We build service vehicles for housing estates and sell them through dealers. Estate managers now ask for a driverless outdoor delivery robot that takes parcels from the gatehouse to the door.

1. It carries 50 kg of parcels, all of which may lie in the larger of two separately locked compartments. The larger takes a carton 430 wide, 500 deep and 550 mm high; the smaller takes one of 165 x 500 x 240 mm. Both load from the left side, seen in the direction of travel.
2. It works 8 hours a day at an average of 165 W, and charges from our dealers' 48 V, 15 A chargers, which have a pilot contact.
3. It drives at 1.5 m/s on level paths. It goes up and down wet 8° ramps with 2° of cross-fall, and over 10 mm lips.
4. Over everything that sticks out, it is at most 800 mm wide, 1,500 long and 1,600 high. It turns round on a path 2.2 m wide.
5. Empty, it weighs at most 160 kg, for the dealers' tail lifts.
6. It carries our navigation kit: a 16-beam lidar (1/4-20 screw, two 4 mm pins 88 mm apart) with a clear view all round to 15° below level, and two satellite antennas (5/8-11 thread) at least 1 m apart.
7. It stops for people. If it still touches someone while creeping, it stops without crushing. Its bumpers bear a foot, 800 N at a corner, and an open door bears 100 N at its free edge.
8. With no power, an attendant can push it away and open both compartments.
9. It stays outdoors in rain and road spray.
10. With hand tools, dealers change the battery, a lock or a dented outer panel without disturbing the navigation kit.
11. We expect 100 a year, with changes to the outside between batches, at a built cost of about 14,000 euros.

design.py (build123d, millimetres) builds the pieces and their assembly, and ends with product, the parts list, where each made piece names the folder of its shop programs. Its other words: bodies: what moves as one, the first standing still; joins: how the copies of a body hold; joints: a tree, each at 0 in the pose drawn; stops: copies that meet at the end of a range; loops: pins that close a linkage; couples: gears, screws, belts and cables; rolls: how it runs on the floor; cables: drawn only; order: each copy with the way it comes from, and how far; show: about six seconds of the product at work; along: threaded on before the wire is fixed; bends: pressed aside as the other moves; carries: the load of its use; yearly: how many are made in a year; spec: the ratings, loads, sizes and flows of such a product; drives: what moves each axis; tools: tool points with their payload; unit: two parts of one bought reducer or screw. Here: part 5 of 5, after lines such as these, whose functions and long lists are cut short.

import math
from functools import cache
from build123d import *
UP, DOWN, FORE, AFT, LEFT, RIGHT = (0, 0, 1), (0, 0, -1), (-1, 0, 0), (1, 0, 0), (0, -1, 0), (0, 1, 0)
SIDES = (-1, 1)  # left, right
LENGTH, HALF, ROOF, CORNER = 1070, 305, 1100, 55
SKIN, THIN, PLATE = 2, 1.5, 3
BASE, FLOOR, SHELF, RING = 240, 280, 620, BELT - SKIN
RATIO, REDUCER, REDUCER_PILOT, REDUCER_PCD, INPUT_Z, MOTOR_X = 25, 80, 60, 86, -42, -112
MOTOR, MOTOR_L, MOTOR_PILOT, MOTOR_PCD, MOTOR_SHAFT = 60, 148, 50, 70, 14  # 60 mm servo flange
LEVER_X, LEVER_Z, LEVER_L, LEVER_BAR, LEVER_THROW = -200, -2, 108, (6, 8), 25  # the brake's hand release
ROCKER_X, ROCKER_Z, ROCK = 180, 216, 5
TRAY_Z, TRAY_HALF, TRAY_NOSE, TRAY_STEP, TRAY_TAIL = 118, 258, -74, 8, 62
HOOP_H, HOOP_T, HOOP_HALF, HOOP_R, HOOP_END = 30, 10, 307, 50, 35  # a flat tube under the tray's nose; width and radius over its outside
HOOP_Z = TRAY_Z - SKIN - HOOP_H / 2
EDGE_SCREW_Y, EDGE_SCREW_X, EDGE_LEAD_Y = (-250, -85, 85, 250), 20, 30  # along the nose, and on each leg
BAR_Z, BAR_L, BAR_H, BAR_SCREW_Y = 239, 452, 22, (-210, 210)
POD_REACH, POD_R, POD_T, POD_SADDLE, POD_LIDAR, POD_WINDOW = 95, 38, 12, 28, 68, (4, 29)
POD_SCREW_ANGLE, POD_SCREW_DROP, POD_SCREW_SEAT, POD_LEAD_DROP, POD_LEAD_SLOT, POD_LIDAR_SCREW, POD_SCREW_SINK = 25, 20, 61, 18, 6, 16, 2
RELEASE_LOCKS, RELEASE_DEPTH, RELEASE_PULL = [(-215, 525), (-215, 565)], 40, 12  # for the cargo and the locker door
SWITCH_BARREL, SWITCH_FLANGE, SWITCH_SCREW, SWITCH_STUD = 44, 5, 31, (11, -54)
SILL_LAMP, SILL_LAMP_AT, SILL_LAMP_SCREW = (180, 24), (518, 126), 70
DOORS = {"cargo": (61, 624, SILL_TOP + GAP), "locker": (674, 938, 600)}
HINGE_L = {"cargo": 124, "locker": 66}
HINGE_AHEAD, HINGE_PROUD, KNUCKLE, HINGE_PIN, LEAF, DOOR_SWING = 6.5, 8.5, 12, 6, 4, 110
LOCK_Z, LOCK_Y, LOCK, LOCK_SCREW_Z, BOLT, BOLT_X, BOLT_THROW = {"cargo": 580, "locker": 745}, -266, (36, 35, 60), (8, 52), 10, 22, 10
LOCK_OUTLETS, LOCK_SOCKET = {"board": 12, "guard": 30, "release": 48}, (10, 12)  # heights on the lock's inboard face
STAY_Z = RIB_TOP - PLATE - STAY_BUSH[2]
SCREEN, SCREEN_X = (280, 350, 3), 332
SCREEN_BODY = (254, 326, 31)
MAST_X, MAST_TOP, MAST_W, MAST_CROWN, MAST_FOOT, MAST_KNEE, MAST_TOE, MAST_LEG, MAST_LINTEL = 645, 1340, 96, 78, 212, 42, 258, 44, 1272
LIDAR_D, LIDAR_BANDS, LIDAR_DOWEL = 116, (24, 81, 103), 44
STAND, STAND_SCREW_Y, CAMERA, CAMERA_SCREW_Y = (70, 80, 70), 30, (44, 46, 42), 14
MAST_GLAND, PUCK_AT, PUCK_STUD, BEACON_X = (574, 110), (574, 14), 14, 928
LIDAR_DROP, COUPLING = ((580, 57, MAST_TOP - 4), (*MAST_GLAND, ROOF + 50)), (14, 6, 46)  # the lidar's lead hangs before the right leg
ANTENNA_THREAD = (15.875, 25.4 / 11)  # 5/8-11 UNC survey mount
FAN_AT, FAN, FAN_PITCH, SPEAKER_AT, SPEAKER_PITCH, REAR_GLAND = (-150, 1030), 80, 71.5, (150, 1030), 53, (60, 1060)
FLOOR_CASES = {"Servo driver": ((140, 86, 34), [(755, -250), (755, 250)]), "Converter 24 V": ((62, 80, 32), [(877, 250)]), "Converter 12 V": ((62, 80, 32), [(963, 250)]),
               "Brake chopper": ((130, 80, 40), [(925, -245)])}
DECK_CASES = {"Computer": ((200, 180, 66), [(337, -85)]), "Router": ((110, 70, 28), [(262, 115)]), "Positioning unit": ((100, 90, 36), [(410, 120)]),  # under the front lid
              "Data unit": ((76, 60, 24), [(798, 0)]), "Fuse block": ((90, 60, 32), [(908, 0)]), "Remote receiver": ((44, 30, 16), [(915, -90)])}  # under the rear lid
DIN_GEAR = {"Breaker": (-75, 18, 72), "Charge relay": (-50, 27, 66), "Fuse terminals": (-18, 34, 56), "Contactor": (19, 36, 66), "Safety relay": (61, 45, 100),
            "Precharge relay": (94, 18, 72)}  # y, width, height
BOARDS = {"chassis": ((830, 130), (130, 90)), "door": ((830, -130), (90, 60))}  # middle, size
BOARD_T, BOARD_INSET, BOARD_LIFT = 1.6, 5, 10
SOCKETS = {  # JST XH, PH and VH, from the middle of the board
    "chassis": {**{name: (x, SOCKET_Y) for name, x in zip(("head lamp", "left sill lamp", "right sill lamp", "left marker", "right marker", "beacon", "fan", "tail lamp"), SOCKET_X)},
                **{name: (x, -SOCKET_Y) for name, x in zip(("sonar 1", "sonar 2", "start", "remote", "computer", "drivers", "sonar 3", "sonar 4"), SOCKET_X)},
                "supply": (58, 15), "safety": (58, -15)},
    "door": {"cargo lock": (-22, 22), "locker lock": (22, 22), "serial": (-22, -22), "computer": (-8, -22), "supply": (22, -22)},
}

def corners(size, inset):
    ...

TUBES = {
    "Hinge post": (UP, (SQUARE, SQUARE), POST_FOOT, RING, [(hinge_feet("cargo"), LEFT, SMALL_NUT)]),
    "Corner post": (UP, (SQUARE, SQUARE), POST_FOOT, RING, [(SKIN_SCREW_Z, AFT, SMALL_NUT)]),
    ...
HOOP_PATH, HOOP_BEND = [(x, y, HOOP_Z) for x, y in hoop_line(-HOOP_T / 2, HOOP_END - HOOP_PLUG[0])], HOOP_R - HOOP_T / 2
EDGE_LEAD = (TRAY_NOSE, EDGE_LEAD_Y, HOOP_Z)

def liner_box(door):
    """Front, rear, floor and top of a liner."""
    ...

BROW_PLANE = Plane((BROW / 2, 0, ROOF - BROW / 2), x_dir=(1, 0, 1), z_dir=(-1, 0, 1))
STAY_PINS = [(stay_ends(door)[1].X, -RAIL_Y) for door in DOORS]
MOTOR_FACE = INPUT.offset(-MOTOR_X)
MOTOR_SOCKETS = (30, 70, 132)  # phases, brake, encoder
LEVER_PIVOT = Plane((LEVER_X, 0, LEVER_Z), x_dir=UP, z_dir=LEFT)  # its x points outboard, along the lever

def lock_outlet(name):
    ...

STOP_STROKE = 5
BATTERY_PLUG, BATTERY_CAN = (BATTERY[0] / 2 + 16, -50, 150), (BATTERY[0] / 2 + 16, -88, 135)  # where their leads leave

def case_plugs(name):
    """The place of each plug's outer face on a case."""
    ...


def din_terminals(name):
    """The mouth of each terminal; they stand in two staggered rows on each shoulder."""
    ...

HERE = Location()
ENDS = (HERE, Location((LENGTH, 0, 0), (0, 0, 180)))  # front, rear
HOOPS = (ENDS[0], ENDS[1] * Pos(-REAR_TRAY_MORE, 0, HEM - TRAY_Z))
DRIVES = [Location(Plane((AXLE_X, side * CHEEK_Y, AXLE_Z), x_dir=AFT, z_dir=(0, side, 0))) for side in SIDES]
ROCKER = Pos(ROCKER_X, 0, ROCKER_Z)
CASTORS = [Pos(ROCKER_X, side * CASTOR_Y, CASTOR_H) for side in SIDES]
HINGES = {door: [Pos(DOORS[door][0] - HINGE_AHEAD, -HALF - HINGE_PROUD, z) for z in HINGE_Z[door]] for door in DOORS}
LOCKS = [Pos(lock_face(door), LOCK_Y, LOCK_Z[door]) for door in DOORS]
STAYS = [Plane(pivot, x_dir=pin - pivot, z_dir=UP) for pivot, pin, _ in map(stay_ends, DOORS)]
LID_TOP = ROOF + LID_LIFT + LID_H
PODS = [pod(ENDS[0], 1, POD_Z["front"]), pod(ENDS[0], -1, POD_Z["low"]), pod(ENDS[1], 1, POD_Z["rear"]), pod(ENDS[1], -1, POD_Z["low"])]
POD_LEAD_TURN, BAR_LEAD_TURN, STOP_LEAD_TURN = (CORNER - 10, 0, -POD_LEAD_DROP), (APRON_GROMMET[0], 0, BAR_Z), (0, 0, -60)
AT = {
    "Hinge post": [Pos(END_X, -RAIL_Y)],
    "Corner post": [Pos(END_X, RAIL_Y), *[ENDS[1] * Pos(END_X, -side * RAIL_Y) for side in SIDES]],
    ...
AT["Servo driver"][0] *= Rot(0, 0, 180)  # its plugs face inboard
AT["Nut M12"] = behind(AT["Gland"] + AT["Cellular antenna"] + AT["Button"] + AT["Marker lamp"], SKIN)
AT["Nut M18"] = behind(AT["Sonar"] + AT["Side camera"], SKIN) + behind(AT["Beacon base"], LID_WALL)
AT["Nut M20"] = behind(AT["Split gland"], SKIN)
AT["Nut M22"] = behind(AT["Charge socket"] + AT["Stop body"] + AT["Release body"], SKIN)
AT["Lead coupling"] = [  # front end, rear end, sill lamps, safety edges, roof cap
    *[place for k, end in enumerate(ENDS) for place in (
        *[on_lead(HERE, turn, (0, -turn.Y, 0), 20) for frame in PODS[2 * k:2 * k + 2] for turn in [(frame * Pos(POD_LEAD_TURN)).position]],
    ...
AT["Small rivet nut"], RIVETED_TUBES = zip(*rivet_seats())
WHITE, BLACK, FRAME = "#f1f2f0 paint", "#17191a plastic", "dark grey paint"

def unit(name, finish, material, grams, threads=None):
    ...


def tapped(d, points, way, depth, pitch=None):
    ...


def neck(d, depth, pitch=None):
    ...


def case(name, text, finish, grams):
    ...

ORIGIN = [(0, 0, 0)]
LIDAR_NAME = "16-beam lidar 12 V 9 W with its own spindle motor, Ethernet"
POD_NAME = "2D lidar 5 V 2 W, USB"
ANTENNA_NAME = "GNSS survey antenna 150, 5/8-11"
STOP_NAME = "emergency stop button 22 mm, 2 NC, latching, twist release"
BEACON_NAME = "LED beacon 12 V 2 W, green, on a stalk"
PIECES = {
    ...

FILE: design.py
    "Lidar rotor": unit(LIDAR_NAME, "#0d0d14 plastic", "PC", 380),
    "Lidar coupling": unit("M12 plug and socket, 8 poles, IP67, moulded on the cable", BLACK, "TPU", 25),
    "Lead coupling": unit("M8 plug and socket, 4 poles, IP67, moulded on the cable", BLACK, "TPU", 10),
    "Cellular antenna": unit("puck antenna 46, twin LTE, IP67, M12 stud, two leads with SMA plugs", BLACK, "ASA", 90, neck(12, PUCK_STUD)),
    "Pod lidar": unit(POD_NAME, "#e4e4e4 plastic", "PC", 100, tapped(3, [(0, side * POD_LIDAR_SCREW, 0) for side in SIDES], DOWN, 8)),
    "Pod window": unit(POD_NAME, "#0d0d14 plastic", "PC", 20),
    "Antenna dome": unit(ANTENNA_NAME, "white plastic", "ASA", 300),
    "Antenna neck": unit(ANTENNA_NAME, "#3a3b3d paint", "aluminium", 50, tapped(ANTENNA_THREAD[0], ORIGIN, UP, 20, ANTENNA_THREAD[1])),
    "Camera": unit("USB 3 camera 5 V 2 W, IP67", "black paint", "aluminium", 110, tapped(3, [(0, side * CAMERA_SCREW_Y, 0) for side in SIDES], UP, 7)),
    "Side camera": unit("USB camera 5 V 1 W, M18, IP67", "black plastic", "aluminium", 35, neck(18, 22)),
    "Screen": unit("15 inch touch screen 12 V 18 W, IP65 front", "#4a4650 plastic", "glass", 2000),
    "Sonar": unit("ultrasonic sensor 12 V 0.3 W, range 2.2 m, M18, with M12 plug", "#2c3034 plastic", "PBT", 25, neck(18, 26)),
    "Head lamp": unit("LED light bar 12 V 8 W, white", "#ffffff plastic", "PC", 110),
    "Tail lamp": unit("LED light bar 12 V 4 W, red", "#c0281e plastic", "PC", 110),
    "Sill lamp": unit("LED side lamp 12 V 1 W", "#f4f4f0 plastic", "PC", 45, tapped(4, [(side * SILL_LAMP_SCREW, 0, 0) for side in SIDES], UP, 6)),
    "Marker lamp": unit("LED marker lamp 12 V 0.5 W, amber", "#c9a566 plastic", "PC", 10, neck(12, 14)),
    "Beacon base": unit(BEACON_NAME, BLACK, "PC", 70, neck(18, 16)),
    "Beacon dome": unit(BEACON_NAME, "#55e08a plastic", "PC", 40),
    "Stop body": unit(STOP_NAME, "#e8d98a plastic", "PA6", 45, neck(22, 42)),
    "Stop head": unit(STOP_NAME, "#a8401c plastic", "PA6", 15),
    "Button": unit("push button 12 mm, 24 V 2 A, IP65", "stainless steel", "stainless steel", 10, neck(12, 20)),
    "Main switch": unit("battery main switch 60 V 100 A, sealed flange, M8 studs with boots", "#c0281e plastic", "PA6", 130),
    "Charge socket": unit("charge socket 60 V 20 A, shrouded, with pilot contact and cap", BLACK, "PA6", 40, neck(22, 34)),
    "Fan": unit("fan 80 x 25, 12 V 2 W", BLACK, "PBT", 80, tapped(4, corners((FAN_PITCH, FAN_PITCH), 0), DOWN, 12)),
    "Speaker": unit("loudspeaker 66 mm, 8 ohm 5 W, IP65", BLACK, "ABS", 110, tapped(4, corners((SPEAKER_PITCH, SPEAKER_PITCH), 0), DOWN, 12)),
    "Filter": unit("filter mat G3, 180 x 62 x 8, self-adhesive rim", "grey foam", "foam", 4),
    "Hood": unit("rain hood for an 80 mm vent, 96 x 92 x 24", "#f1f2f0 plastic", "ASA", 45),
    "Battery": unit("LiFePO4 battery 48 V 35 Ah, 15 cells, IP65, slide-in, with BMS protection, thermistor, CAN gauge and touch-safe plug", "#24509a plastic", "ABS", 19000),
    "DIN rail": unit("top-hat rail 35 x 7.5 x 208", "zinc steel", "steel", 70),
    "Breaker": unit("DC circuit breaker 60 V 40 A", "light grey plastic", "PA6", 120),
    "Charge relay": unit("charge relay 60 V 20 A with 20 A fuse and signal contact, coil 12 V 2 W fed by the charger's pilot", "light grey plastic", "PA6", 150),
    "Fuse terminals": unit("fuse terminal block 60 V with minus bar, 3 ways: 30 A, 7.5 A, 3 A", "grey plastic", "PA6", 110),
    "Contactor": unit("two-pole DC contactor 60 V 63 A with mirror contact, coil 24 V 3 W", "light grey plastic", "PA6", 240),
    "Safety relay": unit("two-channel safety relay 24 V 2 W with stop, edge, guard and watchdog inputs, contactor feedback and reset", "yellow plastic", "PA6", 280),
    "Precharge relay": unit("two-pole precharge relay 60 V with 33 ohm resistor, 3 A fuse and a voltage-sensing output for the contactor, coil 24 V 1 W", "light grey plastic", "PA6", 110),
    "Remote receiver": unit("2.4 GHz remote control receiver 5 V 0.3 W, inner aerial", BLACK, "ABS", 20),
    **case("Servo driver", "servo driver 48 V, 15 A, 45 A peak, CANopen, with brake output and separate 24 V logic supply", "black paint", 420),
    **case("Converter 24 V", "DC-DC converter 48 V to 24 V 3 A", "aluminium", 220),
    **case("Converter 12 V", "DC-DC converter 48 V to 12 V 20 A", "aluminium", 300),
    **case("Brake chopper", "brake chopper for 48 V, on at 57 V, with 5 ohm resistor for 650 W peak and 100 W lasting, and thermal cut-out", "aluminium", 520),
    **case("Computer", "fanless industrial computer 12 V 45 W, with CAN, RS-232, USB 3, digital output and amplifier", "dark grey paint", 1900),
    **case("Router", "4G router and Ethernet switch 12 V 5 W, with 12 V feed on its ports", "#24509a paint", 240),
    **case("Data unit", "cellular data unit 12 V 2 W, serial", "black paint", 140),
    **case("Positioning unit", "dual-antenna GNSS and inertial unit 12 V 4 W", "#c0281e paint", 330),
    **case("Fuse block", "blade fuse block 12 V, 12 ways, with minus bar", BLACK, 150),
}

SINGLE = [HERE]


def copies(*names):
    return [f"{name}-{k + 1}" for name in names for k in range(len(AT.get(name, SINGLE)))]


def share(k, *names):
    """The first (k = 0) or the second half of the copies: left and right, front and rear, or cargo and locker."""
    return [copy for name in names for all_ in [copies(name)] for copy in all_[k * len(all_) // 2:(k + 1) * len(all_) // 2]]


def joined(kind, piece, *others):
    return [[other, piece, kind] for other in others]


def place_of(copy):
    name, _, number = copy.rpartition("-")
    return AT[name][int(number) - 1]


def put(names, way, travel=60, **more):
    return [{"put": list(names), "from": list(way), "travel": travel, **more}]


def each(names, way, travel=60):
    return [step for name in names for step in put([name], way, travel)]


def fit(names, sign=1, travel=35):
    """Steps for copies that go in along their own axis."""
    steps = {}
    for name in names:
        way = Plane(place_of(name)).z_dir * sign
        steps.setdefault(tuple(round(v, 5) for v in way), []).append(name)
    return [step for way, some in steps.items() for step in put(some, way, travel)]


def group(name, *steps):
    return [{"group": name, "steps": [step for some in steps for step in some]}]


def first(*names):
    return [{"put": list(names)}]


def moved(name, *path):
    return [{"put": [name], "path": [list(move) for move in path]}]


def panel_parts(parts, nuts):
    """Switches, lamps and glands go in from outside, and their nuts on from behind."""
    return fit(parts, 1, 60) + fit([f"Nut M{d}-{k}" for d, numbers in nuts.items() for k in numbers], 1, 50)


NAMES = ("left", "right")
DOOR_NAMES = [door.title() for door in DOORS]
END_NAMES, BANDS = ("Front", "Rear"), ("Lamp band-1", "Tail band-1")
BODIES = {
    "frame": ["Side rail-1"],
    **{f"{name} wheel": share(k, "Axle", "Key", "Reducer output", "Wheel bearing inner", "Bearing spacer", "Hub", "Axle washer", "Axle nut", "Rim", "Tyre",
                              "Wheel screw", "Hub cap", "Hub cap screw") for k, name in enumerate(NAMES)},
    **{f"{name} rotor": share(k, "Motor rotor", "Reducer input") for k, name in enumerate(NAMES)},
    **{f"{name} brake lever": share(k, "Brake lever") for k, name in enumerate(NAMES)},
    "rocker": copies("Rocker beam", "Pivot shaft", "Pivot sleeve", "Pivot ring", "Pivot bearing inner", "Pivot nut", "Castor plate", "Castor screw", "Castor nut"),
    **{f"{name} fork": share(k, "Castor fork") for k, name in enumerate(NAMES)},
    **{f"{name} castor": share(k, "Castor wheel") for k, name in enumerate(NAMES)},
    **{f"{door} door": copies(*[f"{door.title()} {part}" for part in ("door", "stiffener", "channel", "rib", "door leaf")])
       + share(k, "Door leaf screw", "Door pull", "Striker", "Striker stud", "Striker nut", "Stay stud", "Stay bush", "Stay washer", "Stay nut")
       for k, door in enumerate(DOORS)},
    **{f"{door} stay": copies(f"{door.title()} stay") for door in DOORS},
    **{f"{door} bolt": share(k, "Lock bolt") for k, door in enumerate(DOORS)},
    **{f"{door} release": share(k, "Release barrel") for k, door in enumerate(DOORS)},
    "lidar rotor": ["Lidar rotor-1"],
    "stop button": ["Stop head-1"],
}

FRONT_POSTS, REAR_POSTS, MIDDLE_POSTS = ("Hinge post-1", "Corner post-1"), ("Corner post-2", "Corner post-3"), copies("Middle post")
JOINS = [
    # The frame is MIG welded in a jig.
    # Clinch nuts, studs and standoffs are pressed in until the sheet flows into their groove
    # Lamps, pods, brackets, mast feet, camera stand and the upright seams of the skins are bedded in a non-setting sealant that carries nothing and is left out
    *[join for k in (0, 1) for join in (
        *joined("weld", FRONT_POSTS[k], f"Side rail-{k + 1}", f"Long rail-{k + 1}", "Base cross-1", "Bumper tube-1", "Top tie-1"),
        *joined("weld", MIDDLE_POSTS[k], f"Side rail-{k + 1}", f"Long rail-{k + 1}", f"Short rail-{k + 1}", f"Short rail-{k + 3}", "Base cross-3", "Top tie-2"),
        *joined("weld", REAR_POSTS[k], f"Short rail-{k + 1}", f"Short rail-{k + 3}", "Base cross-4", "Bumper tube-2", "Top tie-3"),
        *joined("weld", f"Side rail-{k + 1}", "Pivot cross-1", "Pivot cross-2", "Base cross-2"),
        *joined("weld", f"Drive rail-{k + 1}", "Base cross-3", "Base cross-4", "Drive cradle-1"),
        *joined("crimp", f"Side rail-{k + 1}", *share(k, "Buffer rivet nut")),
        *joined("crimp", f"Pivot cross-{k + 1}", *share(k, "Hanger rivet nut")),
        *joined("crimp", f"Bumper tube-{k + 1}", *share(k, "Bumper rivet nut")),
        *joined("press", f"Bearing housing-{k + 1}", *share(k, "Shaft seal")),
        *joined("press", f"Axle-{k + 1}", *share(k, "Wheel bearing inner")),
        *joined("press", f"Hanger-{k + 1}", f"Pivot bearing outer-{k + 1}"),
        *joined("weld", f"{END_NAMES[k]} tray-1", f"Bumper hoop-{k + 1}", *copies(f"{END_NAMES[k]} bumper rib")),
        *joined("weld", f"Bumper hoop-{k + 1}", *copies(f"{END_NAMES[k]} bumper rib")),
        *joined("glue", f"{END_NAMES[k]} skin-1", f"{END_NAMES[k]} panel-1", BANDS[k]),  # acrylic foam tape
        *joined("snap", ("Cap band-1", "Rear cap band-1")[k], f"End seal-{k + 1}"),
        *joined("press", f"Bumper hoop-{k + 1}", *share(k, "Hoop plug")),
        *joined("press", f"{END_NAMES[k]} skin-1", *share(k, "Lamp clinch nut", "Pod clinch nut", "Tie clinch nut")),
        *joined("press", f"Skin cleat-{k + 1}", *share(k, "Cleat clinch nut")),
        *joined("press", f"{DOOR_NAMES[k]} liner-1", *share(k, "Plate clinch nut")),
        *joined("press", f"Band support-{k + 1}", *share(k, "Bracket clinch nut")),
        *joined("weld", f"{DOOR_NAMES[k]} liner-1", f"{DOOR_NAMES[k]} back-1", f"{DOOR_NAMES[k]} fascia-1"),  # TIG
        *joined("press", f"{DOOR_NAMES[k]} liner-1", f"{DOOR_NAMES[k]} seal-1"),  # its steel-cored channel is pushed on the edge and grips it
        *joined("glue", f"{DOOR_NAMES[k]} door-1", f"{DOOR_NAMES[k]} stiffener-1", f"{DOOR_NAMES[k]} channel-1", f"{DOOR_NAMES[k]} rib-1", f"Door pull-{k + 1}"),  # structural acrylic
        *joined("press", f"{DOOR_NAMES[k]} rib-1", *share(k, "Stay stud")),
        *joined("snap", f"Stay pin-{k + 1}", *share(k, "Pin clip")),
        *joined("press", f"{DOOR_NAMES[k]} channel-1", *share(k, "Striker stud")),
        *joined("glue", ("Long rail-1", "Short rail-3")[k], f"{DOOR_NAMES[k]} head seal-1"),
        *joined("glue", ("Hinge post-1", "Middle post-1")[k], f"{DOOR_NAMES[k]} hinge seal-1"),
        *joined("glue", ("Quarter panel-1", "Locker fascia-1")[k], f"{DOOR_NAMES[k]} latch seal-1"),
        *[[f"{DOOR_NAMES[k]} hinge pin-{n}", f"{DOOR_NAMES[k]} frame leaf-{n}", "press"] for n in (1, 2)])],
    *[[nut, tube_, "crimp"] for nut, tube_ in zip(copies("Small rivet nut"), RIVETED_TUBES)],
    *joined("glue", "Side rail-2", "Long splash strip-1"),
    *joined("glue", "Middle post-1", "Short splash strip-1"),
    *joined("glue", "Middle post-2", "Post strip-1"),
    *joined("glue", "Right skin-1", "Side gasket-1", "Right wing-1"),
    *joined("glue", "Quarter panel-1", "Left wing-1", "Drip strip-1"),
    *joined("press", "Eave strip-1", *copies("Eave clinch nut")),
    *joined("press", "Cargo liner-1", *copies("Hatch clinch nut")),
    *joined("press", "Rear floor-1", *copies("Floor clinch nut", "Strap clinch nut")),
    *joined("glue", "Rear floor-1", *copies("Floor seal")),  # contact adhesive in the channel
    *joined("press", "Battery tray-1", *copies("Tray stud", "Ear clinch nut")),
    *joined("glue", "Battery strap-1", *copies("Strap pad")),
    *joined("press", "Battery strap-1", *copies("Rail clinch nut")),
    *joined("snap", "DIN rail-1", *copies(*DIN_GEAR)),
    *joined("press", "Deck-1", *copies("Board standoff", "Deck clinch nut")),
    *joined("press", "Sill-1", "Trim clinch nut-1"),
    *joined("press", "Quarter panel-1", *share(0, "Trim clinch nut")[1:]),
    *joined("press", "Right skin-1", *share(1, "Trim clinch nut")),
    *joined("press", "Rear skin-1", *copies("Cover clinch nut")),
    *joined("glue", "Rear skin-1", "Cover gasket-1"),
    *joined("glue", "Service cover-1", "Filter-1"),
    *joined("press", "Service cover-1", *copies("Hood clinch nut")),
    *joined("weld", "Roof plate-1", "Cap band-1", "Rear cap band-1"),  # TIG, ground flush
    *joined("weld", "Roof plate-1", "Front coaming-1", "Rear coaming-1"),  # TIG, all round
    *joined("weld", "Cap band-1", "Rear cap band-1"),
    *joined("press", "Roof plate-1", *copies("Lid standoff")),
    *joined("glue", "Roof plate-1", "Front gasket-1", "Rear gasket-1"),
    *joined("glue", "Front lid-1", "Screen-1"),  # acrylic foam tape under the glass's rim
    *joined("weld", "Mast strap-1", *copies("Mast cheek")),  # TIG
    *joined("press", "Lidar housing-1", *copies("Lidar dowel")),
]


def joint(name, kind, on, at, axis, **more):
    return {"name": name, "type": kind, "on": on, "moves": name, "at": list(at), "axis": list(axis), **more}


JOINTS = [
    *[joint(f"{name} wheel", "hinge", "frame", DRIVES[k].position, LEFT) for k, name in enumerate(NAMES)],
    *[joint(f"{name} rotor", "hinge", "frame", (DRIVES[k] * Location(MOTOR_FACE)).position, AFT) for k, name in enumerate(NAMES)],
    *[joint(f"{name} brake lever", "hinge", "frame", pivot.origin, pivot.z_dir, range=[0, LEVER_THROW], holds_by=share(k, "Brake lever", "Motor case"))
      for k, name in enumerate(NAMES) for pivot in [Plane(DRIVES[k] * Location(LEVER_PIVOT))]],
    joint("rocker", "hinge", "frame", ROCKER.position, AFT, range=[-ROCK, ROCK], holds_by="load"),  # it follows the road
    *[joint(f"{name} fork", "hinge", "rocker", CASTORS[k].position, UP) for k, name in enumerate(NAMES)],
    *[joint(f"{name} castor", "hinge", f"{name} fork", AT["Castor wheel"][k].position, LEFT) for k, name in enumerate(NAMES)],
    *[joint(f"{door} bolt", "slide", "frame", LOCKS[k].position + Vector(BOLT_X, 0, 0), UP, range=[0, BOLT_THROW]) for k, door in enumerate(DOORS)],
    *[joint(f"{door} door", "hinge", "frame", HINGES[door][0].position, DOWN, range=[0, DOOR_SWING], after={f"{door} bolt": BOLT_THROW},
            holds_by=[share(k, "Friction washer")[0], f"{door.title()} stay-1"]) for k, door in enumerate(DOORS)],
    *[joint(f"{door} stay", "hinge", f"{door} door", plane.origin, UP) for door, plane in zip(DOORS, STAYS)],
    # A release's cable lifts the bolt through a slot inside the lock, so the motor moves the bolt without it; the two aren't coupled here
    *[joint(f"{door} release", "slide", "frame", AT["Release barrel"][k].position, AFT, range=[0, RELEASE_PULL], holds_by=share(k, "Release barrel", "Release body"))
      for k, door in enumerate(DOORS)],
    joint("lidar rotor", "hinge", "frame", (MAST_X, 0, MAST_TOP), UP),
    joint("stop button", "slide", "frame", AT["Stop head"][0].position, -BROW_PLANE.z_dir, range=[0, STOP_STROKE], holds_by=["Stop head-1", "Stop body-1"]),
]
STOPS = [
    *[{"joint": "rocker", "at": side * ROCK, "between": ["Rocker beam-1", f"Buffer-{k + 1}"]} for k, side in enumerate(SIDES)],
    *[{"joint": f"{door} door", "at": 0, "between": [f"{door.title()} door-1", f"{door.title()} seal-1"]} for door in DOORS],
    *[{"joint": f"{door} door", "at": DOOR_SWING, "between": [f"{door.title()} stay-1", f"Stay pin-{k + 1}"]} for k, door in enumerate(DOORS)],
    *[{"joint": f"{door} bolt", "at": at, "between": share(k, "Lock bolt", "Lock case")} for k, door in enumerate(DOORS) for at in (0, BOLT_THROW)],
    *[{"joint": f"{name} brake lever", "at": at, "between": share(k, "Brake lever", "Motor case")} for k, name in enumerate(NAMES) for at in (0, LEVER_THROW)],
    *[{"joint": f"{door} release", "at": at, "between": share(k, "Release barrel", "Release body")} for k, door in enumerate(DOORS) for at in (0, RELEASE_PULL)],
    *[{"joint": "stop button", "at": at, "between": ["Stop head-1", "Stop body-1"]} for at in (0, STOP_STROKE)],
]


def rivet_steps():
    """The M4 rivet nuts come in from outside the frame, square to their tubes, and then along their holes."""
    steps = {}
    for nut, tube_ in zip(copies("Small rivet nut"), RIVETED_TUBES):
        hole = Plane(place_of(nut))
        across = hole.z_dir.cross(Vector(TUBES[tube_.rpartition("-")[0]][0]))
        out = across * math.copysign(ROOF, across.dot(hole.origin - Vector(LENGTH / 2, 0, 0)))
        steps.setdefault(tuple(tuple(map(round, move)) for move in (hole.z_dir * 35, out)), []).append(nut)
    return [{"put": nuts, "path": [list(move) for move in path]} for path, nuts in steps.items()]

def drive_steps(k):
    out = Vector(0, SIDES[k], 0)
    name = NAMES[k]
    return [
        *group(f"{name} gear motor", first(*share(k, "Reducer case", "Reducer input", "Reducer output")), put(share(k, "Motor case", "Motor rotor", "Brake lever"), FORE),
               fit(share(k, "Motor screw"), 1, 160)),
        *group(f"{name} axle set", first(*share(k, "Axle")),
               put([share(k, part)[0] for part in ("Wheel bearing inner", "Wheel bearing outer")], out, 130), put(share(k, "Bearing spacer"), out, 130),
               put([share(k, part)[1] for part in ("Wheel bearing inner", "Wheel bearing outer")], out, 130)),
        *group(f"{name} bearing unit", first(*share(k, "Bearing housing")), put([f"@{name} axle set"], out, 130),
               put(share(k, "Circlip"), out, 80), put(share(k, "Shaft seal"), out, 80), fit(share(k, "Key"))),
        *moved(f"@{name} gear motor", -out * 12, (-135, 0, 0), (0, 0, -150)),
        *put([f"@{name} bearing unit"], out, 90),
        *fit(share(k, "Housing screw"), 1, 130),
        *put(share(k, "Hub"), out, 80), *fit(share(k, "Axle washer")), *fit(share(k, "Axle nut")),
    ]


def wheel_steps(k):
    out = (0, SIDES[k], 0)
    return [*put(share(k, "Rim", "Tyre"), out, 100), *fit(share(k, "Wheel screw")), *put(share(k, "Hub cap"), out), *fit(share(k, "Hub cap screw"))]


def trim_steps(k):
    return [*group(f"{NAMES[k]} trim", first(*share(k, "Arch trim")), fit(share(k, "Sill lamp")), fit(share(k, "Sill lamp screw"))),
            *put([f"@{NAMES[k]} trim"], (0, SIDES[k], 0)), *fit(share(k, "Trim screw"))]


def support_steps(k):
    name = f"{END_NAMES[k].lower()} support"
    return [*put(share(k, "Support shim"), UP), *group(name, first(*share(k, "Band support")), fit(share(k, "Bracket clinch nut"))), *put([f"@{name}"], UP), *fit(share(k, "Support screw"))]


def end_steps(k):
    name, out = END_NAMES[k], (FORE, AFT)[k]
    reach = ([[0, 0, -150], [100, 0, 0], [0, -600, 0]], [[0, 0, -420], [100, 0, 0]])[k]  # through the cargo hatch, and through the service opening
    steps = [first(f"{name} skin-1"), fit(share(k, "Lamp clinch nut", "Pod clinch nut", "Tie clinch nut"), 1, 20)]
    if k:
        steps += [fit(copies("Cover clinch nut")), put(["Cover gasket-1"], out), *[fit(share(n, "Release body", "Release barrel"), 1, 60) for n in (0, 1)],
                  panel_parts(copies("Main switch", "Charge socket"), {22: (1, 3, 4)}), fit(copies("Switch screw")), fit(copies("Switch nut"))]
    steps += [put([f"{name} panel-1", BANDS[k]], out, 140), panel_parts(share(k, "Sonar"), {18: (2 * k + 1, 2 * k + 2)})]
    pods = [step for n, arm in enumerate(share(k, "Pod arm", "Low pod arm"), 2 * k + 1) for step in
            group(f"pod {n}", first(arm), put([f"Pod lidar-{n}", f"Pod window-{n}"], DOWN), fit(copies("Pod lidar screw")[2 * n - 2:2 * n]))
            + put([f"@pod {n}"], Plane(place_of(arm)).x_dir)]
    return [
        *put(copies("Lead coupling")[3 * k:3 * k + 3], out), *group(f"{name.lower()} end", *steps), *put([f"@{name.lower()} end"], out, 140),
        {"put": share(k, "End skin screw"), "path": reach}, *moved(f"Bumper shim-{k + 1}", Vector(out) * -46, (0, 0, -150)),
        *group(f"{name.lower()} bumper", first(f"{name} tray-1"), put(share(k, "Bumper hoop"), DOWN), put(copies(f"{name} bumper rib"), DOWN), fit(share(k, "Hoop plug"), 1, 14),
               put(share(k, "Safety edge"), out, 150), fit(share(k, "Edge screw", "Lead bush"), 1, 20)),
        *put([f"@{name.lower()} bumper"], DOWN), *fit(share(k, "Bumper screw")),
        *fit([("Head lamp-1", "Tail lamp-1")[k]]), *fit(share(k, "Lamp screw")), *pods, *fit(share(k, "Pod screw")),
    ]


def liner_steps(k):
    name = DOOR_NAMES[k]
    more = put(["Locker latch seal-1"], LEFT) if k else fit(copies("Hatch clinch nut"))
    return [*put([f"{name} hinge seal-1"], LEFT),
            *group(f"{name.lower()} box", first(f"{name} liner-1"), put([f"{name} back-1"], RIGHT), put([f"{name} fascia-1"], LEFT),
                   fit(share(k, "Plate clinch nut")), more, put([f"{name} seal-1"], LEFT)),
            *put([f"@{name.lower()} box"], LEFT, 620), *fit(share(k, "Liner screw"))]


def lock_steps(k):
    name = f"{DOOR_NAMES[k].lower()} lock set"
    return [*group(name, first(*share(k, "Lock plate")), put(share(k, "Lock case", "Lock bolt"), AFT), fit(share(k, "Lock screw"))),
            *moved(f"@{name}", (-60, 0, 0), (0, -200, 0)), *fit(share(k, "Plate screw", "Access plug"))]


def door_steps(k):
    name, (upper, lower) = DOOR_NAMES[k], share(k, "Friction washer")
    inboard = ((0, 60, 0), (0, 0, 80))
    return [*group(f"{name.lower()} door set", first(f"{name} door-1"),
                   group(f"{name.lower()} channel set", first(f"{name} channel-1"), fit(share(k, "Striker stud"), -1)),
                   put([f"{name} stiffener-1", f"@{name.lower()} channel set", f"Door pull-{k + 1}"], RIGHT), put(share(k, "Striker"), RIGHT),
                   fit(share(k, "Striker nut")), put(copies(f"{name} door leaf"), FORE), fit(share(k, "Door leaf screw")),
                   group(f"{name.lower()} rib set", first(f"{name} rib-1"), fit(share(k, "Stay stud"), -1)), put([f"@{name.lower()} rib set"], RIGHT),
                   fit(share(k, "Stay bush")), put([f"{name} stay-1"], DOWN), fit(share(k, "Stay washer")), fit(share(k, "Stay nut"))),
            *put([f"@{name.lower()} door set"], LEFT, 140, aside={f"Lock bolt-{k + 1}": [0, 0, BOLT_THROW]}), *fit(copies(f"{name} hinge pin"), 1, HINGE_L[name.lower()] + 5),
            *moved(upper, *inboard), *moved(f"Stay spring-{k + 1}", *inboard), *fit(share(k, "Stay pin"), 1, 60),
            *moved(lower, (0, 0, -10), *inboard), *moved(f"Pin washer-{k + 1}", (0, 0, -8), *inboard), *moved(f"Pin clip-{k + 1}", *inboard),
            *put([f"{name} head seal-1"], LEFT)]


# The harness is laid once the deck is on, and plugged in as each cover goes on.
# Every skin also comes off with the roof cap, mast and liners in place; the front one needs the cargo door open, the quarter panel also the locker door off its leaves.
ORDER = [
    *first("Side rail-1"), *put(FRONT_POSTS[:1], FORE), *put(MIDDLE_POSTS[:1], AFT), *put(["Long rail-1", "Short rail-1", "Short rail-3"], LEFT), *put(REAR_POSTS[:1], AFT),
    *put(copies("Base cross", "Pivot cross", "Bumper tube", "Top tie"), RIGHT), *put([FRONT_POSTS[1], MIDDLE_POSTS[1], REAR_POSTS[1]], RIGHT),
    *put(["Side rail-2", "Long rail-2", "Short rail-2", "Short rail-4"], RIGHT), *put(copies("Drive rail"), DOWN), *put(["Drive cradle-1"], DOWN),
    *fit(copies("Hanger rivet nut", "Bumper rivet nut", "Buffer rivet nut")), *rivet_steps(), *fit(copies("Buffer")),
    *drive_steps(0), *drive_steps(1),
    *group("castor beam", first("Rocker beam-1"), put(copies("Pivot sleeve"), UP),
           *[group(f"hanger {k + 1}", first(*share(k, "Hanger")), put(share(k, "Pivot bearing inner", "Pivot bearing outer"), (side, 0, 0)))
             + put([f"Pivot ring-{k + 1}"], (side, 0, 0)) + put([f"@hanger {k + 1}"], (side, 0, 0)) for k, side in enumerate(SIDES)],
           put(copies("Pivot shaft"), FORE, 240), fit(share(1, "Pivot ring"), 1, 45), fit(copies("Pivot nut")),
           *[put(share(k, "Castor plate", "Castor fork", "Castor wheel"), DOWN) for k in (0, 1)], fit(copies("Castor screw")), fit(copies("Castor nut"))),
    *moved("@castor beam", (0, 0, -20), (20, 0, 0), (0, 0, -120)), *fit(copies("Hanger screw")),
    *put(["Belly pan-1"], DOWN, 230), *fit(copies("Belly pan screw", "Belly rail screw")),
    *group("power floor", first("Rear floor-1"), fit(copies("Floor clinch nut", "Strap clinch nut", "Floor grommet")), put(["Floor seal-1"], LEFT), put(["Floor seal-2"], RIGHT),
           group("tray", first("Battery tray-1"), fit(copies("Tray stud"), -1), fit(copies("Ear clinch nut"))), put(["@tray"], UP), fit(copies("Tray nut")),
           put(copies(*FLOOR_CASES), UP), fit(copies("Floor case screw")),
           group("bridge", first("Battery strap-1"), fit(copies("Rail clinch nut")), put(copies("Strap pad"), DOWN), put(["DIN rail-1"], AFT), fit(copies("Rail screw")),
                 put(copies(*DIN_GEAR), AFT)), put(["@bridge"], UP), fit(copies("Strap screw"))),
    *moved("@power floor", (0, 0, 15), (0, -640, 0)), *fit(copies("Floor screw")),
    *put(copies("Cargo frame leaf", "Locker frame leaf"), LEFT), *fit(copies("Frame leaf screw")),
    *group("front floor", first("Front apron-1"), fit(["Small grommet-1"])), *put(["@front floor"], FORE, 100),
    *group("rear floor", first("Rear apron-1"), fit(["Small grommet-2"])), *put(["@rear floor"], AFT, 100),
    *group("middle floor", first("Middle apron-1"), fit(copies("Apron grommet"))), *moved("@middle floor", (0, 0, 10), (-60, 0, 0), (0, -600, 0)),
    {"put": copies("Apron screw")[:4], "path": [[0, 0, 25], [-700, 0, 0]]}, {"put": copies("Apron screw")[4:], "path": [[0, 0, 25], [60, 0, 0]]},
    *put(["Long splash strip-1", "Post strip-1"], RIGHT), *put(["Short splash strip-1"], LEFT),
    *[step for k, name in enumerate(END_NAMES) for step in
      group(f"{name.lower()} cleat", first(*share(k, "Skin cleat")), fit(share(k, "Cleat clinch nut"))) + put([f"@{name.lower()} cleat"], RIGHT)],
    *[{"put": [screw], "path": [list(Plane(place_of(screw)).z_dir * 55), [0, 100, 0]]} for screw in share(1, "Skin screw")],
    *group("eave", first("Eave strip-1"), fit(copies("Eave clinch nut"))), *put(["@eave"], RIGHT), *fit(copies("Eave screw")),
    *group("door sill", first("Sill-1"), fit(["Trim clinch nut-1"])), *put(["@door sill"], LEFT), *fit(copies("Sill screw")),
    *liner_steps(1), *liner_steps(0),
    *group("left side", first("Quarter panel-1"), fit(share(0, "Trim clinch nut")[1:]), put(["Left wing-1"], LEFT), put(["Cargo latch seal-1"], FORE), put(["Drip strip-1"], RIGHT)),
    *put(["@left side"], LEFT),
    {"put": copies("Skin shim"), "path": [[0, 40, 0], [150, 0, 0]]},
    {"put": copies("Skin screw")[:4] + copies("Skin screw")[6:8], "path": [[-150, 0, 0], [0, -100, 0]]},  # through the liners
    {"put": copies("Skin screw")[4:6], "path": [[-25, 0, 0], [0, 130, 0], [150, 0, 0]]},
    *lock_steps(0), *lock_steps(1), *wheel_steps(0), *wheel_steps(1), *trim_steps(0), *support_steps(0), *support_steps(1),
    *end_steps(0), *moved("Hatch cover-1", (20, 0, 0), (0, -600, 0)), *fit(copies("Hatch screw")), *door_steps(0), *door_steps(1),
    *group("computer deck", first("Deck-1"), fit(copies("Board standoff"), -1), fit(copies("Deck clinch nut", "Deck grommet")), put(copies(*DECK_CASES, "Chassis board", "Door board", "Pillar"), UP),
           fit(copies("Deck case screw", "Pillar screw", "Board screw"))),
    *put(["@computer deck"], UP), *fit(copies("Deck screw")),
    *put(copies("Lead coupling")[10:], UP),
    *group("roof cap", first("Cap band-1"), put(["Rear cap band-1"], AFT), put(["Roof plate-1"], UP), put(["Front coaming-1", "Rear coaming-1"], UP), fit(copies("Lid standoff"), -1),
           put(["Stop body-1", "Stop head-1"], BROW_PLANE.z_dir),
           panel_parts(copies("Gland", "Split gland", "Cellular antenna", "Button", "Marker lamp", "Side camera"), {12: range(1, 8), 18: (5, 6), 20: [1], 22: [2]}),
           fit(copies("Fan", "Speaker"), -1), fit(["Hood-3"]), fit(copies("Fan screw", "Speaker screw")), fit(["Small grommet-3"]),
           group("camera post", first("Camera stand-1"), put(["Camera-1"], UP), fit(copies("Camera screw"))), put(["@camera post"], UP), fit(copies("Stand screw")),
           put(["Front gasket-1", "Rear gasket-1"], UP)),
    *put(["@roof cap"], UP, 200), *fit(copies("Roof washer")), *fit(copies("Roof screw")),
    *group("mast", first("Mast strap-1"), put(["Mast cheek-1"], FORE), put(["Mast cheek-2"], AFT),
           group("lidar", first("Lidar housing-1", "Lidar rotor-1"), fit(copies("Lidar dowel"))), put(["@lidar"], UP), fit(copies("Lidar screw"))),
    *put(["@mast"], UP, 150), *fit(copies("Mast washer")), *fit(copies("Mast screw")), *put(["Lidar coupling-1"], FORE),
    *group("screen lid", first("Front lid-1"), put(["Screen-1"], UP)), *put(["@screen lid"], UP),
    *group("beacon lid", first("Rear lid-1"), put(["Beacon base-1", "Beacon dome-1"], UP), fit(["Nut M18-7"])), *put(["@beacon lid"], UP), *fit(copies("Lid washer")), *fit(copies("Lid screw")),
    *[step for k, name in enumerate(END_NAMES) for step in
      group(f"{name.lower()} antenna", first(f"{name} bracket-1"), put(share(k, "Antenna stalk"), UP), fit(share(k, "Stalk screw")), put(share(k, "Antenna neck", "Antenna dome"), UP))
      + put([f"@{name.lower()} antenna"], (FORE, AFT)[k], 120)],
    *fit(copies("Bracket screw")), *end_steps(1),
    *group("right side", first("Right skin-1"), fit(share(1, "Trim clinch nut")), put(["Side gasket-1"], LEFT), put(["Right wing-1"], RIGHT)), *put(["@right side"], RIGHT),
    *fit(copies("Side screw")), *trim_steps(1), *put(copies("Lead coupling")[6:10], DOWN, 130), *put(["End seal-1"], FORE, 70), *put(["End seal-2"], AFT, 70),
    *put(["Battery-1"], AFT, 440), *fit(copies("Ear screw"), 1, 90),
    *group("filter cover", first("Service cover-1"), fit(copies("Hood clinch nut")), put(["Filter-1"], FORE), fit(copies("Hood")[:2]), fit(copies("Hood screw"))),
    *put(["@filter cover"], AFT), *fit(copies("Cover screw")),
]


# ---------------------------------------------------------------- harness, inside the body

RED, DARK, GREY, ORANGE, YELLOW, BLUE = "red rubber", "black rubber", "grey rubber", "orange rubber", "yellow rubber", "blue rubber"
BEND, BOWDEN_BEND = 3.4, 10  # radius, in diameters


def cable(d, finish, start, way, end, bend=BEND):
    """A cable from the points of start to those of end. Each word of way moves it along the axes it names, to that value or to the end's."""
    points = [Vector(p) for p in start]
    for word in way.split():
        value = word.lstrip("xyz")
        points.append(Vector(*[float(value or goal) if axis in word else here for axis, here, goal in zip("xyz", points[-1], end[-1])]))
    points += [Vector(p) for p in reversed(end)]
    ways = [(b - a).normalized() for a, b in zip(points, points[1:])]
    through = [(points[0], ways[0])]
    for corner, before, after in zip(points[1:], ways, ways[1:]):
        half = math.radians(before.get_angle(after)) / 2
        back, bulge = bend * d * math.tan(half), bend * d * (1 / math.cos(half) - 1)
        through += [(corner - before * back, before), (corner + (after - before).normalized() * bulge, (before + after).normalized()), (corner + after * back, after)]
    through.append((points[-1], ways[-1]))
    return {"d": d, "finish": finish, "through": [["frame", [round(v, 2) for v in p], [round(v, 4) for v in way]] for p, way in through]}


def on(name, k, *points):
    return [(AT[name][k] * Pos(p)).position for p in points]


def lead(name, k, depth=0):
    return on(name, k, (0, 0, -depth))


def plug(name, label, k=0):
    return on(name, k, case_plugs(name)[label].origin)


def terminal(name, label):
    return on(name, 0, din_terminals(name)[label])


def socket(board, label):
    return [Vector(*BOARDS[board][0], RING + BOARD_LIFT + BOARD_T + 1) + Vector(SOCKETS[board][label])]


def pole(side):
    return on("Battery", 0, Vector(BATTERY_PLUG) + Vector(0, 9 * side, 0))


def lock_lead(k, name):
    return on("Lock case", k, lock_outlet(name).offset(LOCK_SOCKET[1]).origin)


def puck_lead(side):
    return on("Cellular antenna", 0, (0, 2.5 * side, -PUCK_STUD))


def motor(k, n):
    return on("Motor case", k, (MOTOR_X - MOTOR_SOCKETS[n], 0, INPUT_Z - MOTOR / 2 - 12))


def pod_lead(k):
    return [(PODS[k] * Pos(point)).position for point in ((POD_REACH - POD_LIDAR / 2, 0, -POD_LEAD_DROP), POD_LEAD_TURN)]


def bar_lead(k):
    return [(ENDS[k] * Pos(point)).position for point in ((-SKIN, 0, BAR_Z), BAR_LEAD_TURN)]


def screen_lead(side):
    return [(SCREEN_X + 100, side * 15, LID_TOP - SCREEN_BODY[2])]


FRONT_COAX = on("Antenna dome", 0, (0, -24, 23), (0, -12, -10), (0, -12, -62)) + on("Gland", 0, (0, 0, 44), (0, 0, -25))
REAR_COAX = on("Antenna dome", 1, (0, 24, 23), (0, 12, -10), (0, 12, -48)) + on("Gland", 1, (0, 0, 38), (0, 0, -25))
LIDAR_LEAD = [*[Vector(MAST_X, 0, MAST_TOP + 12) + Vector(-r, 0).rotate(Axis.Z, -25) for r in (LIDAR_D / 2 - 1, LIDAR_D / 2 + 17)], *LIDAR_DROP]

# All cables but the single 48 V cores carry their return. They are tied to adhesive mounts, and packed with sealant in grommets and lead holes; neither is drawn
# The leads of pods, lamps, safety edges, locks, stop and reset part at a plug, and they and the release cables have slack to be drawn out; the slack isn't drawn
# Supply rails
#   48 V, 40 A: battery (BMS inside) - breaker - main switch - fuse terminals. From there 30 A through the contactor to both servo drivers,
#       7.5 A to the 12 V converter and 3 A to the 24 V converter. Minus returns through the terminals' bar.
#   Precharge, 1.7 A at most: the precharge relay bridges the open contactor through 33 ohm, and feeds its coil only when the drivers' 2 mF are within 1 V of the battery,
#       after 0.3 s. The contactor then closes on 17 A.
#   Braking, 11 A: the chopper lies on the drivers' side of the contactor. It burns up to 650 W from 57 V, above the full battery's 54.8 V and under the switchgear's 60 V,
#       so the motors brake on when the battery takes no charge. They return 210 W at most, and 110 W down a long slope.
#   Charging, 15 A: socket - charge relay with its 20 A fuse - breaker, on the battery's side of the main switch. The socket is dead until the charger's pilot closes the relay.
#   24 V, 3 A: converter - safety relay - precharge relay - contactor coil, and brake supply and enable of each driver.
#       An unswitched core in each driver's safety cable feeds its logic and encoder from the relay's supply terminal, so they don't load the precharge and stay on in a stop.
#   12 V, 20 A: converter - fuse block - computer, router, screen, positioning unit, data unit, chassis board and door board.
#   5 V: the computer's USB ports feed the three cameras and the four pod lidars; the chassis board feeds the remote receiver.
# Drivers and inputs
#   Wheel motors: one servo driver each, set to 30 A peak in the phases and 14 A from the supply, by a phase cable 4 x 2.5, a brake cable and an encoder cable.
#       The brake cable also carries the hand release's switch, which lies in that driver's enable.
#   Stop button, both safety edges and both watchdogs: safety relay, which drops the contactor, the drivers' enable and the brakes until the reset button is pressed.
#       The contactor's mirror contact lies in the relay's feedback loop, so it doesn't reset with a pole welded.
#   Watchdogs: two monostables on the chassis board, each with its own channel of the safety relay, open 50 ms after their last pulse. The board's controller pulses one,
#       and checks the limits below by the sonars, its own tilt sensor and the encoders. The computer pulses the other through a fourth core of its CAN cable,
#       and checks them by the lidars and the positioning unit. Either alone stops the robot, and so do two channels that disagree.
#   One pole of each lock's switch, and the charge relay's signal contact: the safety relay's guard inputs, which keep the drives off while a door is open or the charger is in.
#   Lock motors and the other pole of their switches: door board, with a fuse for each lock, commanded by the computer (touch screen) or by the data unit.
#       Without power, each lock opens by its keyed release in the rear skin.
#   Sonars, start button, remote receiver, lamps, beacon and fan: chassis board, which commands the drivers and answers the computer over CAN.
#   Charge, current and temperature of the battery: its BMS, which ends the CAN line.
#   Mast lidar and its spindle: router, by Ethernet with 12 V. GNSS antennas: positioning unit. Cellular antenna: router and data unit. Loudspeaker and screen: computer.
# Driving limits. Only the rear wheels brake and steer, and a fall ahead takes weight off them, so on slopes they go downhill of the load.
# Distances are for the laden robot on a wet road (friction 0.4), with 0.1 s to react.
#   Where the way falls and leans 2 degrees at most: 1.5 m/s, with ramps of 0.7 m/s2 (grip allows 0.75). It stops in 1.8 m; the sonars see 2.1 m past the bumper.
#   Up to 3 degrees of fall and 3 of lean, and climbing to 10: nose first at 0.5 m/s, with ramps of 0.3 m/s2 (grip allows 0.35). It stops in 0.5 m.
#   Any steeper fall or lean: it turns about on the level and goes tail first, at 0.5 m/s with the same ramps, to 10 degrees of fall with 3 of lean, or 3 with 6.
#       Tyres and brakes allow 0.6 m/s2 there. Routes hold nothing steeper, and it never reverses faster.
#   It slows along these ramps for whatever it sees, and comes no nearer than 0.3 m with any point of its bumpers above 0.08 m/s. From that, a tripped
#       safety edge stops it in 5 mm on a dry level road and in 13 at worst (50 ms for relay and brakes), within the edge's 20 of overtravel.
#   Past hedges, doorways and parked cars, where someone can step in unseen, it keeps to that creep.
#   A wheel gets 35 N m at most; the peak is given only at a creep, for lips to 15 high.
CABLES = [
    # 48 V
    cable(6, RED, pole(-1), "yz", terminal("Breaker", "in")),
    cable(6, RED, terminal("Breaker", "out"), "x990 z600 y z", on("Main switch", 0, (0, *SWITCH_STUD))),
    cable(6, RED, on("Main switch", 0, (0, -SWITCH_STUD[0], SWITCH_STUD[1])), "x990 y-115 z y", terminal("Fuse terminals", "plus")),
    cable(6, DARK, pole(1), "yz", terminal("Fuse terminals", "minus")),
    cable(7, DARK, lead("Charge socket", 0, 34), "x990 z y", terminal("Charge relay", "socket")),
    cable(4, RED, terminal("Charge relay", "plus"), "x975 z595 y-100 z y", terminal("Breaker", "charge")),
    cable(4, DARK, terminal("Charge relay", "minus"), "x975 yz", terminal("Fuse terminals", "charge")),
    cable(9, DARK, terminal("Fuse terminals", "drives"), "x995 y80 x1060 y", terminal("Contactor", "in")),
    cable(8, DARK, terminal("Contactor", "left"), "x1000 y150 x y-115 z", plug("Servo driver", "power", 0)),
    cable(8, DARK, terminal("Contactor", "right"), "x1000 y150 x z", plug("Servo driver", "power", 1)),
    cable(6, DARK, terminal("Contactor", "chopper"), "x980 y-135 z x", plug("Brake chopper", "bus")),
    cable(4, DARK, terminal("Contactor", "precharge feed"), "x1020 y", terminal("Precharge relay", "in")),
    cable(4, DARK, terminal("Precharge relay", "out"), "x1020 y", terminal("Contactor", "precharge")),
    cable(5, DARK, terminal("Fuse terminals", "24 V"), "x985 z610 x y120 z", plug("Converter 24 V", "in")),
    cable(6, DARK, terminal("Fuse terminals", "12 V"), "x1010 y160 x z", plug("Converter 12 V", "in")),
    # motors: phases, brakes, encoders and CAN
    cable(8, ORANGE, plug("Servo driver", "phases", 0), "y-160 x620 y-105 z235 x y-50 z", motor(0, 0)),
    cable(8, ORANGE, plug("Servo driver", "phases", 1), "y115 z355 x620 z235 x y60 z", motor(1, 0)),
    cable(4, DARK, plug("Servo driver", "brake", 0), "y-165 z330 y-115 z290 x620 z165 x665 y-70 z x", motor(0, 1)),
    cable(4, DARK, plug("Servo driver", "brake", 1), "y135 z330 x605 y105 z265 y70 x z", motor(1, 1)),
    cable(5, GREY, plug("Servo driver", "encoder", 0), "y-160 z335 y-120 x610 z275 y-70 z x", motor(0, 2)),
    cable(5, GREY, plug("Servo driver", "encoder", 1), "y135 z340 x615 y100 z y65 x", motor(1, 2)),
    cable(4, BLUE, socket("chassis", "drivers"), "z1010 y135 x950 z910 x910 z365 x z", plug("Servo driver", "CAN in", 1)),
    cable(4, BLUE, plug("Servo driver", "CAN out", 1), "y125 z330 x660 y-170 z x", plug("Servo driver", "CAN in", 0)),
    cable(4, BLUE, plug("Servo driver", "CAN out", 0), "y-170 z x1045 y", on("Battery", 0, BATTERY_CAN)),
    # 24 V and the stop circuit
    cable(4, YELLOW, plug("Converter 24 V", "out"), "y140 z x975 y", terminal("Safety relay", "supply")),
    cable(3, YELLOW, terminal("Safety relay", "drives"), "x975 z600 y120 z y", terminal("Precharge relay", "enable")),
    cable(3, YELLOW, terminal("Precharge relay", "coil"), "x1030 y", terminal("Contactor", "coil")),
    cable(3, YELLOW, terminal("Contactor", "mirror"), "x970 z590 y z", terminal("Safety relay", "feedback")),
    cable(4, YELLOW, terminal("Safety relay", "left"), "x990 y75 z470 x930 y-130 z330 x z", plug("Servo driver", "safety", 0)),
    cable(4, YELLOW, terminal("Safety relay", "right"), "x975 y110 z400 y145 z330 x z", plug("Servo driver", "safety", 1)),
    cable(4, YELLOW, on("Stop body", 0, (0, 0, -42), STOP_LEAD_TURN), "x495 z965 y z905 x980 z", terminal("Safety relay", "stop")),
    cable(4, YELLOW, lead("Button", 1, 20), "x195 y x495 z905 x980 z", terminal("Safety relay", "reset")),
    cable(5, YELLOW, socket("chassis", "safety"), "z1000 y80 x960 y135 z x995 y", terminal("Safety relay", "board")),
    cable(4, YELLOW, on("Safety edge", 0, EDGE_LEAD), "x70 z180 x15 y-180 z y-150 x80 y290 x590 y115 x980 y", terminal("Safety relay", "front edge")),
    cable(4, YELLOW, on("Safety edge", 1, EDGE_LEAD), "x960 y-140 z470 y x990 z", terminal("Safety relay", "rear edge")),
    cable(3, YELLOW, terminal("Charge relay", "plugged"), "x980 y-65 z580 y z", terminal("Safety relay", "charger")),
    cable(4, YELLOW, lock_lead(0, "guard"), "y-130 x975 y z", terminal("Safety relay", "cargo door")),
    cable(4, YELLOW, lock_lead(1, "guard"), "y x975 z", terminal("Safety relay", "locker door")),
    # 12 V
    cable(8, DARK, plug("Converter 12 V", "out"), "y125 x905 z915 x960 z x1015 y70 x", plug("Fuse block", "in")),
    cable(6, DARK, plug("Fuse block", "computer"), "y-70 z1035 x475 y z", plug("Computer", "power")),
    cable(5, DARK, plug("Fuse block", "screen"), "y-60 z1030 x y", screen_lead(-1)),
    cable(4, DARK, plug("Fuse block", "router"), "y55 z1005 x z", plug("Router", "power")),
    cable(4, DARK, plug("Fuse block", "positioning unit"), "y60 z1010 x y30 z", plug("Positioning unit", "power")),
    cable(4, DARK, plug("Fuse block", "data unit"), "y-55 z1005 x z", plug("Data unit", "power")),
    cable(4, DARK, plug("Fuse block", "chassis board"), "y z1010 x", socket("chassis", "supply")),
    cable(4, DARK, plug("Fuse block", "door board"), "y-80 z1005 y x", socket("door", "supply")),
    # computer and sensors
    cable(6, DARK, LIDAR_LEAD, "z y35 x", plug("Router", "lidar")),
    cable(5, BLUE, plug("Router", "Ethernet"), "y25 z1030 y x205 z", plug("Computer", "Ethernet")),
    cable(6, GREY, screen_lead(1), "z x190 y", plug("Computer", "screen")),
    cable(4, BLUE, plug("Computer", "CAN"), "x640 z1025 y x", socket("chassis", "computer")),
    cable(4, GREY, plug("Computer", "serial"), "x465 z1030 x y30 z", plug("Positioning unit", "serial")),
    cable(3, DARK, FRONT_COAX, "x y50 z", plug("Positioning unit", "front antenna")),
    cable(3, DARK, REAR_COAX, "z1035 x y50 z", plug("Positioning unit", "rear antenna")),
    cable(3, DARK, puck_lead(1), "z1005 y45 x y175 z", plug("Router", "antenna")),
    cable(3, DARK, puck_lead(-1), "z1000 y55 x z", plug("Data unit", "antenna")),
    cable(5, GREY, [(MAST_X, 0, ROOF + STAND[2])], "z y", plug("Computer", "camera")),
    cable(4, GREY, lead("Side camera", 0, 22), "y z", plug("Computer", "left camera")),
    cable(4, GREY, lead("Side camera", 1, 22), "y z", plug("Computer", "right camera")),
    cable(4, GREY, pod_lead(0), "y110 x80 z1020 y x190 z", plug("Computer", "front pod")),
    cable(4, GREY, pod_lead(1), "y-180 z905 x120 y z", plug("Computer", "front low pod")),
    cable(4, GREY, pod_lead(2), "y-175 x600 z1020 y z", plug("Computer", "rear pod")),
    cable(4, GREY, pod_lead(3), "y180 z905 x610 z1020 x580 y z", plug("Computer", "rear low pod")),
    cable(4, GREY, lead("Speaker", 0, 28), "x595 y-185 z y", plug("Computer", "speaker")),
    # chassis board
    cable(4, GREY, lead("Sonar", 0, 26), "x80 z950 x615 y-165 z1020 y x", socket("chassis", "sonar 1")),
    cable(4, GREY, lead("Sonar", 1, 26), "x75 y115 z1015 y55 x y", socket("chassis", "sonar 2")),
    cable(4, GREY, lead("Sonar", 2, 26), "x915 y135 z905 x955 z1015 x y", socket("chassis", "sonar 3")),
    cable(4, GREY, lead("Sonar", 3, 26), "x955 y-135 z1005 y x", socket("chassis", "sonar 4")),
    cable(4, GREY, lead("Button", 0, 20), "x185 z985 y45 z1015 x y", socket("chassis", "start")),
    cable(3, GREY, plug("Remote receiver", "signal"), "y-130 z995 x y", socket("chassis", "remote")),
    cable(4, DARK, bar_lead(0), "y-175 z905 x115 y x610 z1005 x", socket("chassis", "head lamp")),
    cable(4, DARK, bar_lead(1), "y175 z495 x965 z560 y135 z1000 y x", socket("chassis", "tail lamp")),
    cable(4, DARK, lead("Sill lamp", 0), "y-110 z270 x605 z945 y z1015 x", socket("chassis", "left sill lamp")),
    cable(4, DARK, lead("Sill lamp", 1), "y120 z165 x610 z905 x750 z1000 x y", socket("chassis", "right sill lamp")),
    cable(3, DARK, lead("Marker lamp", 0, 14), "y x", socket("chassis", "left marker")),
    cable(3, DARK, lead("Marker lamp", 1, 14), "y200 x y", socket("chassis", "right marker")),
    cable(4, DARK, lead("Beacon base", 0, 16), "z1015 x y", socket("chassis", "beacon")),
    cable(3, DARK, on("Fan", 0, (-30, -26, -25)), "x1025 y200 x z1025 y", socket("chassis", "fan")),
    # door board
    cable(4, GREY, plug("Data unit", "serial"), "y-100 x760 y z1010 x", socket("door", "serial")),
    cable(4, GREY, plug("Computer", "doors"), "x625 z1020 y x", socket("door", "computer")),
    cable(4, DARK, lock_lead(0, "board"), "y-200 x630 z925 y x750 z1000 x", socket("door", "cargo lock")),
    cable(4, DARK, lock_lead(1, "board"), "y-200 x955 y-140 z1015 y x", socket("door", "locker lock")),
    # Bowden cables of the keyed releases
    *[cable(5, DARK, lock_lead(k, "release"), "y z", lead("Release body", k, RELEASE_DEPTH), BOWDEN_BEND) for k in (0, 1)],
]

PAYLOAD = 50
CARGO_FLOOR = ((liner_box("cargo")[0] + liner_box("cargo")[1]) / 2, 0, FLOOR + THIN)
MOTOR_TORQUE, MOTOR_RPM, EFFICIENCY = 1.27, 3000, 0.9

product = {
    "name": "Outdoor delivery robot",
    "yearly": 100,
    "pieces": PIECES,
    "bodies": BODIES,
    "joins": JOINS,
    "joints": JOINTS,
    "stops": STOPS,
    "loops": [{"between": [f"{door} stay", "frame"], "type": "slot", "at": [*pin, STAY_Z], "axis": list(UP), "along": list(plane.x_dir)}
              for door, pin, plane in zip(DOORS, STAY_PINS, STAYS)],
    "couples": [{"follows": f"{name} rotor", "drive": f"{name} wheel", "ratio": RATIO, "between": share(k, "Reducer input", "Reducer output"), "unit": True}
                for k, name in enumerate(NAMES)],
    "drives": [  # a wheel's peak is the driver's current limit; the motor could give more
        *[{"joint": f"{name} wheel", "by": share(k, "Motor case", "Motor rotor"), "rated": int(MOTOR_TORQUE * RATIO * EFFICIENCY), "peak": 80,
           "speed": MOTOR_RPM * 6 // RATIO, "brake": True} for k, name in enumerate(NAMES)],
        *[{"joint": f"{door} bolt", "by": share(k, "Lock case", "Lock bolt"), "rated": 80, "peak": 120, "speed": 30} for k, door in enumerate(DOORS)],
        {"joint": "lidar rotor", "by": ["Lidar housing-1", "Lidar rotor-1"], "rated": 0.02, "peak": 0.05, "speed": 3600},
    ],
    "rolls": {"along": list(FORE), "wheels": [[f"{name} {joint_}", f"{piece}-{k + 1}"] for joint_, piece in (("wheel", "Tyre"), ("castor", "Castor wheel")) for k, name in enumerate(NAMES)]},
    "tools": [{"on": "Cargo liner-1", "at": list(CARGO_FLOOR), "payload_kg": PAYLOAD}],
    "carries": [{"on": ["Cargo liner-1"], "newtons": round(PAYLOAD * 9.81)}],
    "bends": [[f"{name} {edge} seal-1", f"{name} door-1"] for name in DOOR_NAMES for edge in ("head", "latch")],
    "cables": CABLES,
    "order": ORDER,
    "show": [
        {"move": {"roll": 900, "lidar rotor": 720}, "seconds": 2},
        {"light": True, "move": {"cargo bolt": BOLT_THROW, "locker bolt": BOLT_THROW}, "seconds": 0.4},
        {"move": {"cargo door": DOOR_SWING - 5, "locker door": DOOR_SWING - 5}, "seconds": 1.3},
        {"move": {"cargo door": 0, "locker door": 0}, "seconds": 1.2},
        {"move": {"cargo bolt": 0, "locker bolt": 0}, "seconds": 0.4},
        {"move": {"left fork": 180, "right fork": -180}, "seconds": 0.6},
        {"move": {"roll": 300, "lidar rotor": 1440}, "seconds": 1.3},
    ],
    "spec": {"grams": 141000, "volts": 48, "watts": 165, "run_hours": 8,
             "loads": [  # a foot on a bumper's corner, and the drives pushing a leg against a post
                 {"on": "Bumper hoop-2", "newtons": 800, "way": list(DOWN), "at": list((HOOPS[1] * Pos(TRAY_NOSE + HOOP_R, HOOP_PATH[0][1], TRAY_Z - SKIN)).position)},
                 {"on": "Bumper hoop-1", "newtons": 540, "way": list(LEFT), "at": [EDGE_SCREW_X, HOOP_HALF, HOOP_Z]}]},
}
